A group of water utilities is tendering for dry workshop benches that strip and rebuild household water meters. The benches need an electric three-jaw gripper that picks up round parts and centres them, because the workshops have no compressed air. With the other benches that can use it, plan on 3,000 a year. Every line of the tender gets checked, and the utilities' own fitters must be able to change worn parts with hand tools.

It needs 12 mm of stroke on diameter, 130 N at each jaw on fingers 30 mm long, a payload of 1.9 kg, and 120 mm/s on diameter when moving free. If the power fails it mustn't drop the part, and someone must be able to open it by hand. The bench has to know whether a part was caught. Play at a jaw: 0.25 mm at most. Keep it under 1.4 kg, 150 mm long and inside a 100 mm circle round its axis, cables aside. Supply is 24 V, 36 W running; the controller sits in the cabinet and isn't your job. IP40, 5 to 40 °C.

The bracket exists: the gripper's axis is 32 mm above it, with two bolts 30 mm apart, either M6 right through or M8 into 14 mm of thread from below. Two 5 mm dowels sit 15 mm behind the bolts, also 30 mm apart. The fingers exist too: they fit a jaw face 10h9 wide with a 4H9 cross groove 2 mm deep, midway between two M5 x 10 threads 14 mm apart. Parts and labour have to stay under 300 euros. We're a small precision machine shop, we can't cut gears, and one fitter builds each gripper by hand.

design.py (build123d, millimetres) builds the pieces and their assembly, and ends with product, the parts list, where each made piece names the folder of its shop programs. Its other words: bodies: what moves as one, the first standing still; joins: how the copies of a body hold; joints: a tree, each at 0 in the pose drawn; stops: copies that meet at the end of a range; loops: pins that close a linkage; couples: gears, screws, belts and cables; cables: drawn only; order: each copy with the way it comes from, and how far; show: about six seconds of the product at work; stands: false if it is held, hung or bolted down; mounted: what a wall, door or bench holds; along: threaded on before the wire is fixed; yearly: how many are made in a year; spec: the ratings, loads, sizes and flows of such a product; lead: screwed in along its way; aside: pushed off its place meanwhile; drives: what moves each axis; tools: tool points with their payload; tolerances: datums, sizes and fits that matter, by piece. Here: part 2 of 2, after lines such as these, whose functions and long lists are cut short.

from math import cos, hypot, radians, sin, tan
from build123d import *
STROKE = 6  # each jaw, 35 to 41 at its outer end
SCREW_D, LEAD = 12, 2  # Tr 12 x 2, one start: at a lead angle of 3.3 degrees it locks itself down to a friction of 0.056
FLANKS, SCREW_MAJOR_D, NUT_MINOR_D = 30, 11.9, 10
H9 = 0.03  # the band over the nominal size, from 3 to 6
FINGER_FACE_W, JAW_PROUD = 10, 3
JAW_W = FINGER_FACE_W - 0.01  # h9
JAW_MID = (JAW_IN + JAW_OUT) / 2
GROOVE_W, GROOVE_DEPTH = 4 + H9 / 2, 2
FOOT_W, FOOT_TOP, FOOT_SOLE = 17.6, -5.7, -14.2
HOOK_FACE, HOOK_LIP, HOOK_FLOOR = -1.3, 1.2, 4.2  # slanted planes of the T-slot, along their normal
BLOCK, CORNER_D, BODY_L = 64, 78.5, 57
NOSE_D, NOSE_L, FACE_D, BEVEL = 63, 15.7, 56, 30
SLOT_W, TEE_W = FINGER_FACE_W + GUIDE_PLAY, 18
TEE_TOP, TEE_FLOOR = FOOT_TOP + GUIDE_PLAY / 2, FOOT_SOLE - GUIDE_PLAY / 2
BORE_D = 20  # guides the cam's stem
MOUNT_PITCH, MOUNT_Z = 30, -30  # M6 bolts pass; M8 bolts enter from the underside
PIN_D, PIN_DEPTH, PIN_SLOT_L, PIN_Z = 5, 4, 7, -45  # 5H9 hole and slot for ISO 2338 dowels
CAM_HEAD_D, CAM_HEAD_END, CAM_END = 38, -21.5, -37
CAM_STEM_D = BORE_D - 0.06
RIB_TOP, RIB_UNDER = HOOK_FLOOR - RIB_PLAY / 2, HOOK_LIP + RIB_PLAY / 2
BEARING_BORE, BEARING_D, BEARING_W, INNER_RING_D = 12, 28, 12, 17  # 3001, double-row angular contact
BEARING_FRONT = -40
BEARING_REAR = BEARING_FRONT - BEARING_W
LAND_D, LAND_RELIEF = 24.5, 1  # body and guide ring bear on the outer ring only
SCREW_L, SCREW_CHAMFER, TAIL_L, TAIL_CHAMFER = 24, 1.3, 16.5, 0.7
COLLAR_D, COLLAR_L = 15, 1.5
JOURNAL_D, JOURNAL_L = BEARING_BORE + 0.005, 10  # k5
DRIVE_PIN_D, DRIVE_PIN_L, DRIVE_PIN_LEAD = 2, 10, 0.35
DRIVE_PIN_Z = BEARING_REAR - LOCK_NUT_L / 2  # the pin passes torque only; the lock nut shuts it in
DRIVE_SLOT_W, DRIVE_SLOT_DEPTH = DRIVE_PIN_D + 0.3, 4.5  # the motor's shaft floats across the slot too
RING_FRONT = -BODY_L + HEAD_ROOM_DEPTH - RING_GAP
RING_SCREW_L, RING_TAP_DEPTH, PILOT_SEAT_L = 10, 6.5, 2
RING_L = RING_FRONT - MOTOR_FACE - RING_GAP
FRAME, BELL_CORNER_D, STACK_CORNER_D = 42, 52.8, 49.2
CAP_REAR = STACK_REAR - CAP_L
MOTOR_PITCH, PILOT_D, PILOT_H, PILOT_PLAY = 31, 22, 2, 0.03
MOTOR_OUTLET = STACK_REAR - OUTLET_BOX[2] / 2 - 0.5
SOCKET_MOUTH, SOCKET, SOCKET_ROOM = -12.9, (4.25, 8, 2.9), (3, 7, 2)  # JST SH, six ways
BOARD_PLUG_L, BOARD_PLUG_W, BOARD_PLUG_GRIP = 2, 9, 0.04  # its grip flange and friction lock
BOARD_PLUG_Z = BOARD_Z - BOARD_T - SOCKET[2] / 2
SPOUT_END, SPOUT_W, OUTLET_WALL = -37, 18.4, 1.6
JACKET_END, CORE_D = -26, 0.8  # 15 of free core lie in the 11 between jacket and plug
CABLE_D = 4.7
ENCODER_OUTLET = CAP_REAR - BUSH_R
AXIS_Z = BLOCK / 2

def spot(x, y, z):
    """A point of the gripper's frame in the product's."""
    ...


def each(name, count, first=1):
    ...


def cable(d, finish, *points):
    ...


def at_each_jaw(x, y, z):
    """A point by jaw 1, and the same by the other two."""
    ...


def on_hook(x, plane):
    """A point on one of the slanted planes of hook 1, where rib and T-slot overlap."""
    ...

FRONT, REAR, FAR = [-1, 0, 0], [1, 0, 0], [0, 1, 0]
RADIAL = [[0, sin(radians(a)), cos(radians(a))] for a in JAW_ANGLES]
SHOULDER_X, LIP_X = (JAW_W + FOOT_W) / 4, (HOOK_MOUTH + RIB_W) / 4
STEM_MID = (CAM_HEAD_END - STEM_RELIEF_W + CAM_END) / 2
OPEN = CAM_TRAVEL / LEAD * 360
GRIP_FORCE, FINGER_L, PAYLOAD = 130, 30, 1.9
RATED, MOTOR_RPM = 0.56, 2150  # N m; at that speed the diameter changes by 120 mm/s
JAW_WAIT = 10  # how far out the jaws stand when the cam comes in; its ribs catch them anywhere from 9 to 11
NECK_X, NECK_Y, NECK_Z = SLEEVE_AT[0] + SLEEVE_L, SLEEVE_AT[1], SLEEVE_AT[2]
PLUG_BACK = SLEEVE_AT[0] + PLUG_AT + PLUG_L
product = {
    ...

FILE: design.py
    # Both rails come from the controller's cabinet, through the 12-way plug (3 A a contact).
    # Motor rail: 24 V, 61 W peak, 2 A a phase from the controller's chopper. Motor cable, 6 x 0.3 mm2: phase A on B1 and
    #   A1, phase B on B2 and A2, the commons on B3 and A3. The controller's stop input cuts this rail; the screw then holds.
    # Encoder rail: 5 V, 0.1 A on B4 and A4. Encoder cable, three shielded pairs: the rail, channel A on A5 and B5, channel B
    #   on A6 and B6, from the board's line drivers to the controller's counter. Its shield is earthed at the controller only.
    # There is no brake, switch or fan.
    "cables": [
        cable(CABLE_D, "#e6e5df plastic", [spot(-FRAME / 2, 0, MOTOR_OUTLET), FAR], [spot(-40, 0, MOTOR_OUTLET), FAR],
              [[138, 65, 24], [1, 0.06, 0]], [[172, 38, 16.5], [0.68, -0.74, 0]], [[197, 19, 15.1], [0.8, -0.6, -0.06]],
              [[217, 3, 12.9], [0.78, -0.62, -0.12]], [[225.5, -13, 12.1], [0.15, -1, -0.03]], [[218.5, -34, 12], [-0.62, -0.78, 0]],
              [[NECK_X, NECK_Y, NECK_Z + CABLE_D / 2], FRONT], [[PLUG_BACK, NECK_Y, NECK_Z + CABLE_D / 2], FRONT]),
        cable(CABLE_D, "#e6e5df plastic", [spot(JACKET_END, 0, CAP_REAR - CABLE_D / 2), FAR], [spot(SPOUT_END - 2, 0, ENCODER_OUTLET), FAR],
              [[140, 60.5, 22], [0.88, 0.17, -0.45]], [[180, 39.5, 10.5], [0.76, -0.64, 0]], [[196, 18, 10.4], [0.78, -0.62, -0.06]],
              [[215, 0.5, 8.2], [0.76, -0.64, -0.12]], [[225, -15, 7.3], [0.25, -1, -0.03]], [[219.5, -35, 7.3], [-0.64, -0.76, 0]],
              [[NECK_X, NECK_Y, NECK_Z - CABLE_D / 2], FRONT], [[PLUG_BACK, NECK_Y, NECK_Z - CABLE_D / 2], FRONT]),
        # The encoder cable's six cores, from the board's plug into the jacket
        *[cable(CORE_D, colour, [spot(SOCKET_MOUTH - BOARD_PLUG_L, k - 2.5, BOARD_PLUG_Z), FAR],
                [spot(JACKET_END, k // 2 - 1, CAP_REAR - CABLE_D / 2 + k % 2 - 0.5), FAR])
          for k, colour in enumerate(f"{name} plastic" for name in ("red", "black", "brown", "black", "orange", "black"))],
    ],
    "order": [
        {"put": ["Body-1"]},  # slots, bore, ribs and the screw's thread are greased
        *[{"put": [f"Jaw-{k}"], "from": way, "travel": 30} for k, way in enumerate(RADIAL, 1)],
        # The jaws wait against a setting ring of 90 bore. The cam's arms find the body's slots, its ribs drop through the
        # flares onto the T-slots' lips, and over its last 12 mm they draw all three jaws in along the slope.
        {"put": ["Wedge cam-1"], "from": FRONT, "travel": 50,
         "aside": {f"Jaw-{k}": [JAW_WAIT * v for v in way] for k, way in enumerate(RADIAL, 1)}},
        {"put": ["End plate-1"], "from": FRONT, "travel": 10},
        {"put": each("End plate screw", 3), "from": FRONT, "travel": 12},
        {"group": "screw unit", "steps": [
            {"put": ["Slide screw-1"]},
            {"put": ["Bearing inner ring-1", "Bearing outer ring-1"], "from": REAR, "travel": 20},
            {"put": ["Lock nut-1"], "from": REAR, "travel": 8}]},  # 6 N m, against a key in the slot
        # A driver in the slot winds the screw into the cam, until the bearing stands on its shoulder.
        {"put": ["@screw unit"], "from": REAR, "travel": 44, "lead": LEAD, "at": spot(0, 0, 0)},
        {"put": ["Guide ring-1"], "from": REAR, "travel": 12},
        {"put": each("Ring screw", 4), "from": REAR, "travel": 20},  # with thread lock, crosswise, 0.6 N m
        {"group": "motor", "steps": [
            {"put": ["Front bell-1", "Stator stack-1", "Rear cap-1", "Motor outlet-1", "Rotor-1", "Motor shaft-1"]},
            {"put": ["Drive pin-1"], "from": [0, -1, 0], "travel": 22},  # the shaft lies on an anvil
            {"group": "board unit", "steps": [{"put": ["Encoder board-1"]}, {"put": ["Board socket-1"], "from": REAR, "travel": 5}]},
            {"put": ["@board unit"], "from": REAR, "travel": 12},
            {"put": each("Encoder screw", 3), "from": REAR, "travel": 14},
            {"put": ["Board plug-1"], "from": FAR, "travel": 12},
            {"put": ["Code wheel-1"], "from": REAR, "travel": 8},  # a gauge sets its height over the sensor
            {"put": ["Wheel screw-1"], "from": [0, -1, 0], "travel": 20},  # with thread lock, cured before the cover goes on
            {"put": ["Encoder cover-1"], "from": REAR, "travel": 14},
            {"put": each("Encoder screw", 3, 4), "from": REAR, "travel": 16},
            # The bush sits on the plug's cable, and goes into its notch as the jacket is laid on the ribs.
            {"put": ["Cable bush-1"], "from": FRONT, "travel": 8},
            {"put": ["Cable clamp-1"], "path": [[-1.5, 0, 0], [0, 0, 25]]},
            {"put": each("Encoder screw", 2, 7), "from": REAR, "travel": 16},
            {"put": ["Motor plate-1"], "from": FRONT, "travel": 12},
            {"put": each("Motor screw", 4), "from": FRONT, "travel": 16}]},  # with thread lock
        {"put": ["@motor"], "from": REAR, "travel": 14},  # the override turns the drive pin into line with its slot
        {"put": each("Plate screw", 4), "from": REAR, "travel": 14},
        # The sleeve is threaded onto both cables before the plug is crimped to them
        {"group": "connector", "steps": [{"put": ["Plug-1"]}, {"put": ["Connector sleeve-1"], "from": REAR, "travel": 34}]},
        {"put": ["@connector"], "from": [0, 0, 1], "travel": 30},
    ],
    "show": [
        {"move": {"motor": OPEN}, "seconds": 1.2},
        {"move": {"motor": OPEN / 2}, "seconds": 0.6},
        {"move": {"motor": OPEN / 4}, "seconds": 1.2},
        {"move": {"motor": OPEN / 4}, "seconds": 0.8},
        {"move": {"motor": OPEN}, "seconds": 1},
        {"move": {"motor": 0}, "seconds": 1.2},
    ],
    # The body's sizes hold before the anodising, which takes 0.025 from slots and bore. The thread's end play is gauged: 0.04 to 0.1.
    "tolerances": {
        "Body": {"general": "ISO 2768-mK", "datums": [[0, 3 - FACE_D / 2, 0], [BORE_D / 2, 0, STEM_MID], [0, -BLOCK / 2, MOUNT_Z]],
                 "features": [{"at": [BORE_D / 2, 0, STEM_MID], "size": "H7", "ra": 0.8},
                              {"at": [BEARING_D / 2, 0, BEARING_FRONT - BEARING_W / 3], "size": "H7", "position": 0.02, "ra": 0.8},
                              {"at": [(LAND_D + BEARING_D) / 4, 0, BEARING_FRONT], "place": 0.05},
                              {"at": [MOUNT_PITCH / 2, PIN_DEPTH / 2 - BLOCK / 2, PIN_Z], "size": "H9"},
                              {"at": [-(MOUNT_PITCH + PIN_SLOT_L) / 2, PIN_DEPTH / 2 - BLOCK / 2, PIN_Z], "size": "H9"},
                              {"at": [SHOULDER_X, JAW_MID, TEE_FLOOR], "place": 0.013, "ra": 0.8},
                              *[{"at": point, "place": 0.013, "ra": 0.8}
                                for x, z in ((SLOT_W / 2, TEE_TOP / 2), (-SLOT_W / 2, TEE_TOP / 2), (SHOULDER_X, TEE_TOP))
                                for point in at_each_jaw(x, JAW_MID, z)]]},
        "Jaw": {"general": "ISO 2768-mK",
                "datums": [[0, JAW_MID, FOOT_SOLE], [JAW_W / 2, JAW_MID, FOOT_TOP / 2], [0, JAW_MID - GROOVE_W / 2, JAW_PROUD - 1]],
                "features": [{"at": [-JAW_W / 2, JAW_MID, FOOT_TOP / 2], "place": 0.008, "ra": 0.4},
                             {"at": [SHOULDER_X, JAW_MID, FOOT_TOP], "place": 0.008, "ra": 0.4},
                             {"at": [0, JAW_MID + GROOVE_W / 2, JAW_PROUD - 1], "place": H9 / 2},
                             *[{"at": on_hook(x, plane), "place": 0.01, "ra": 0.4}
                               for x, plane in ((LIP_X, HOOK_LIP), (-LIP_X, HOOK_LIP), (0, HOOK_FLOOR))]]},
        "Wedge cam": {"general": "ISO 2768-mK", "datums": [[0, CAM_HEAD_D / 2 - 3, CAM_HEAD_END], [CAM_STEM_D / 2, 0, STEM_MID]],
                      "features": [{"at": [CAM_STEM_D / 2, 0, STEM_MID], "size": "h6", "ra": 0.4},
                                   {"at": [0, 0, STEM_MID], "d": NUT_MINOR_D, "size": "H11", "position": 0.05},
                                   *[{"at": point, "place": 0.01, "ra": 0.4}
                                     for x, plane in ((LIP_X, RIB_UNDER), (-LIP_X, RIB_UNDER), (0, RIB_TOP))
                                     for point in at_each_jaw(*on_hook(x, plane))]]},
        "Slide screw": {"general": "ISO 2768-mK", "datums": [[COLLAR_D / 2 - 0.5, 0, 0], [JOURNAL_D / 2, 0, -JOURNAL_L / 2]],
                        "features": [{"at": [JOURNAL_D / 2, 0, -JOURNAL_L / 2], "size": "js5", "ra": 0.4},
                                     {"at": [0, 0, SCREW_L / 2], "d": SCREW_MAJOR_D, "size": "h9", "position": 0.04},
                                     *[{"at": [DRIVE_PIN_L / 2 - 1, side * DRIVE_SLOT_W / 2, DRIVE_PIN_Z - BEARING_FRONT], "place": 0.025}
                                       for side in (1, -1)]]},
        "Guide ring": {"general": "ISO 2768-mK",
                       "datums": [[(LAND_D + BEARING_D) / 4, 0, BEARING_REAR - RING_FRONT], [BEARING_D / 2, 0, -1.5]],
                       "features": [{"at": [BEARING_D / 2, 0, -1.5], "size": "H7", "ra": 0.8},
                                    {"at": [PILOT_D / 2, 0, PILOT_SEAT_L / 2 - RING_L], "size": "H7", "position": 0.02}]},
    },
    "stands": False,
    "mounted": ["Body-1"],
    "spec": {
        # IP40 holds for motor and encoder; the jaws' slots are open
        "grams": 1265, "volts": 24, "watts": 36, "ip": 40, "celsius": [5, 40], "rpm": MOTOR_RPM,
        "mates": [["Body-1", "M8"], ["Jaw-1", "M5"]],
        "loads": [{"on": f"Jaw-{k}", "newtons": GRIP_FORCE, "way": way,
                   "at": [-JAW_PROUD - FINGER_L, JAW_MID * way[1], AXIS_Z + JAW_MID * way[2]]} for k, way in enumerate(RADIAL, 1)],
        "work": [{"drive": "motor", "by": "motor", "out": "jaw 1", "travel": STROKE, "newtons": 3 * GRIP_FORCE, "rated": 1000 * RATED}],
    },
}
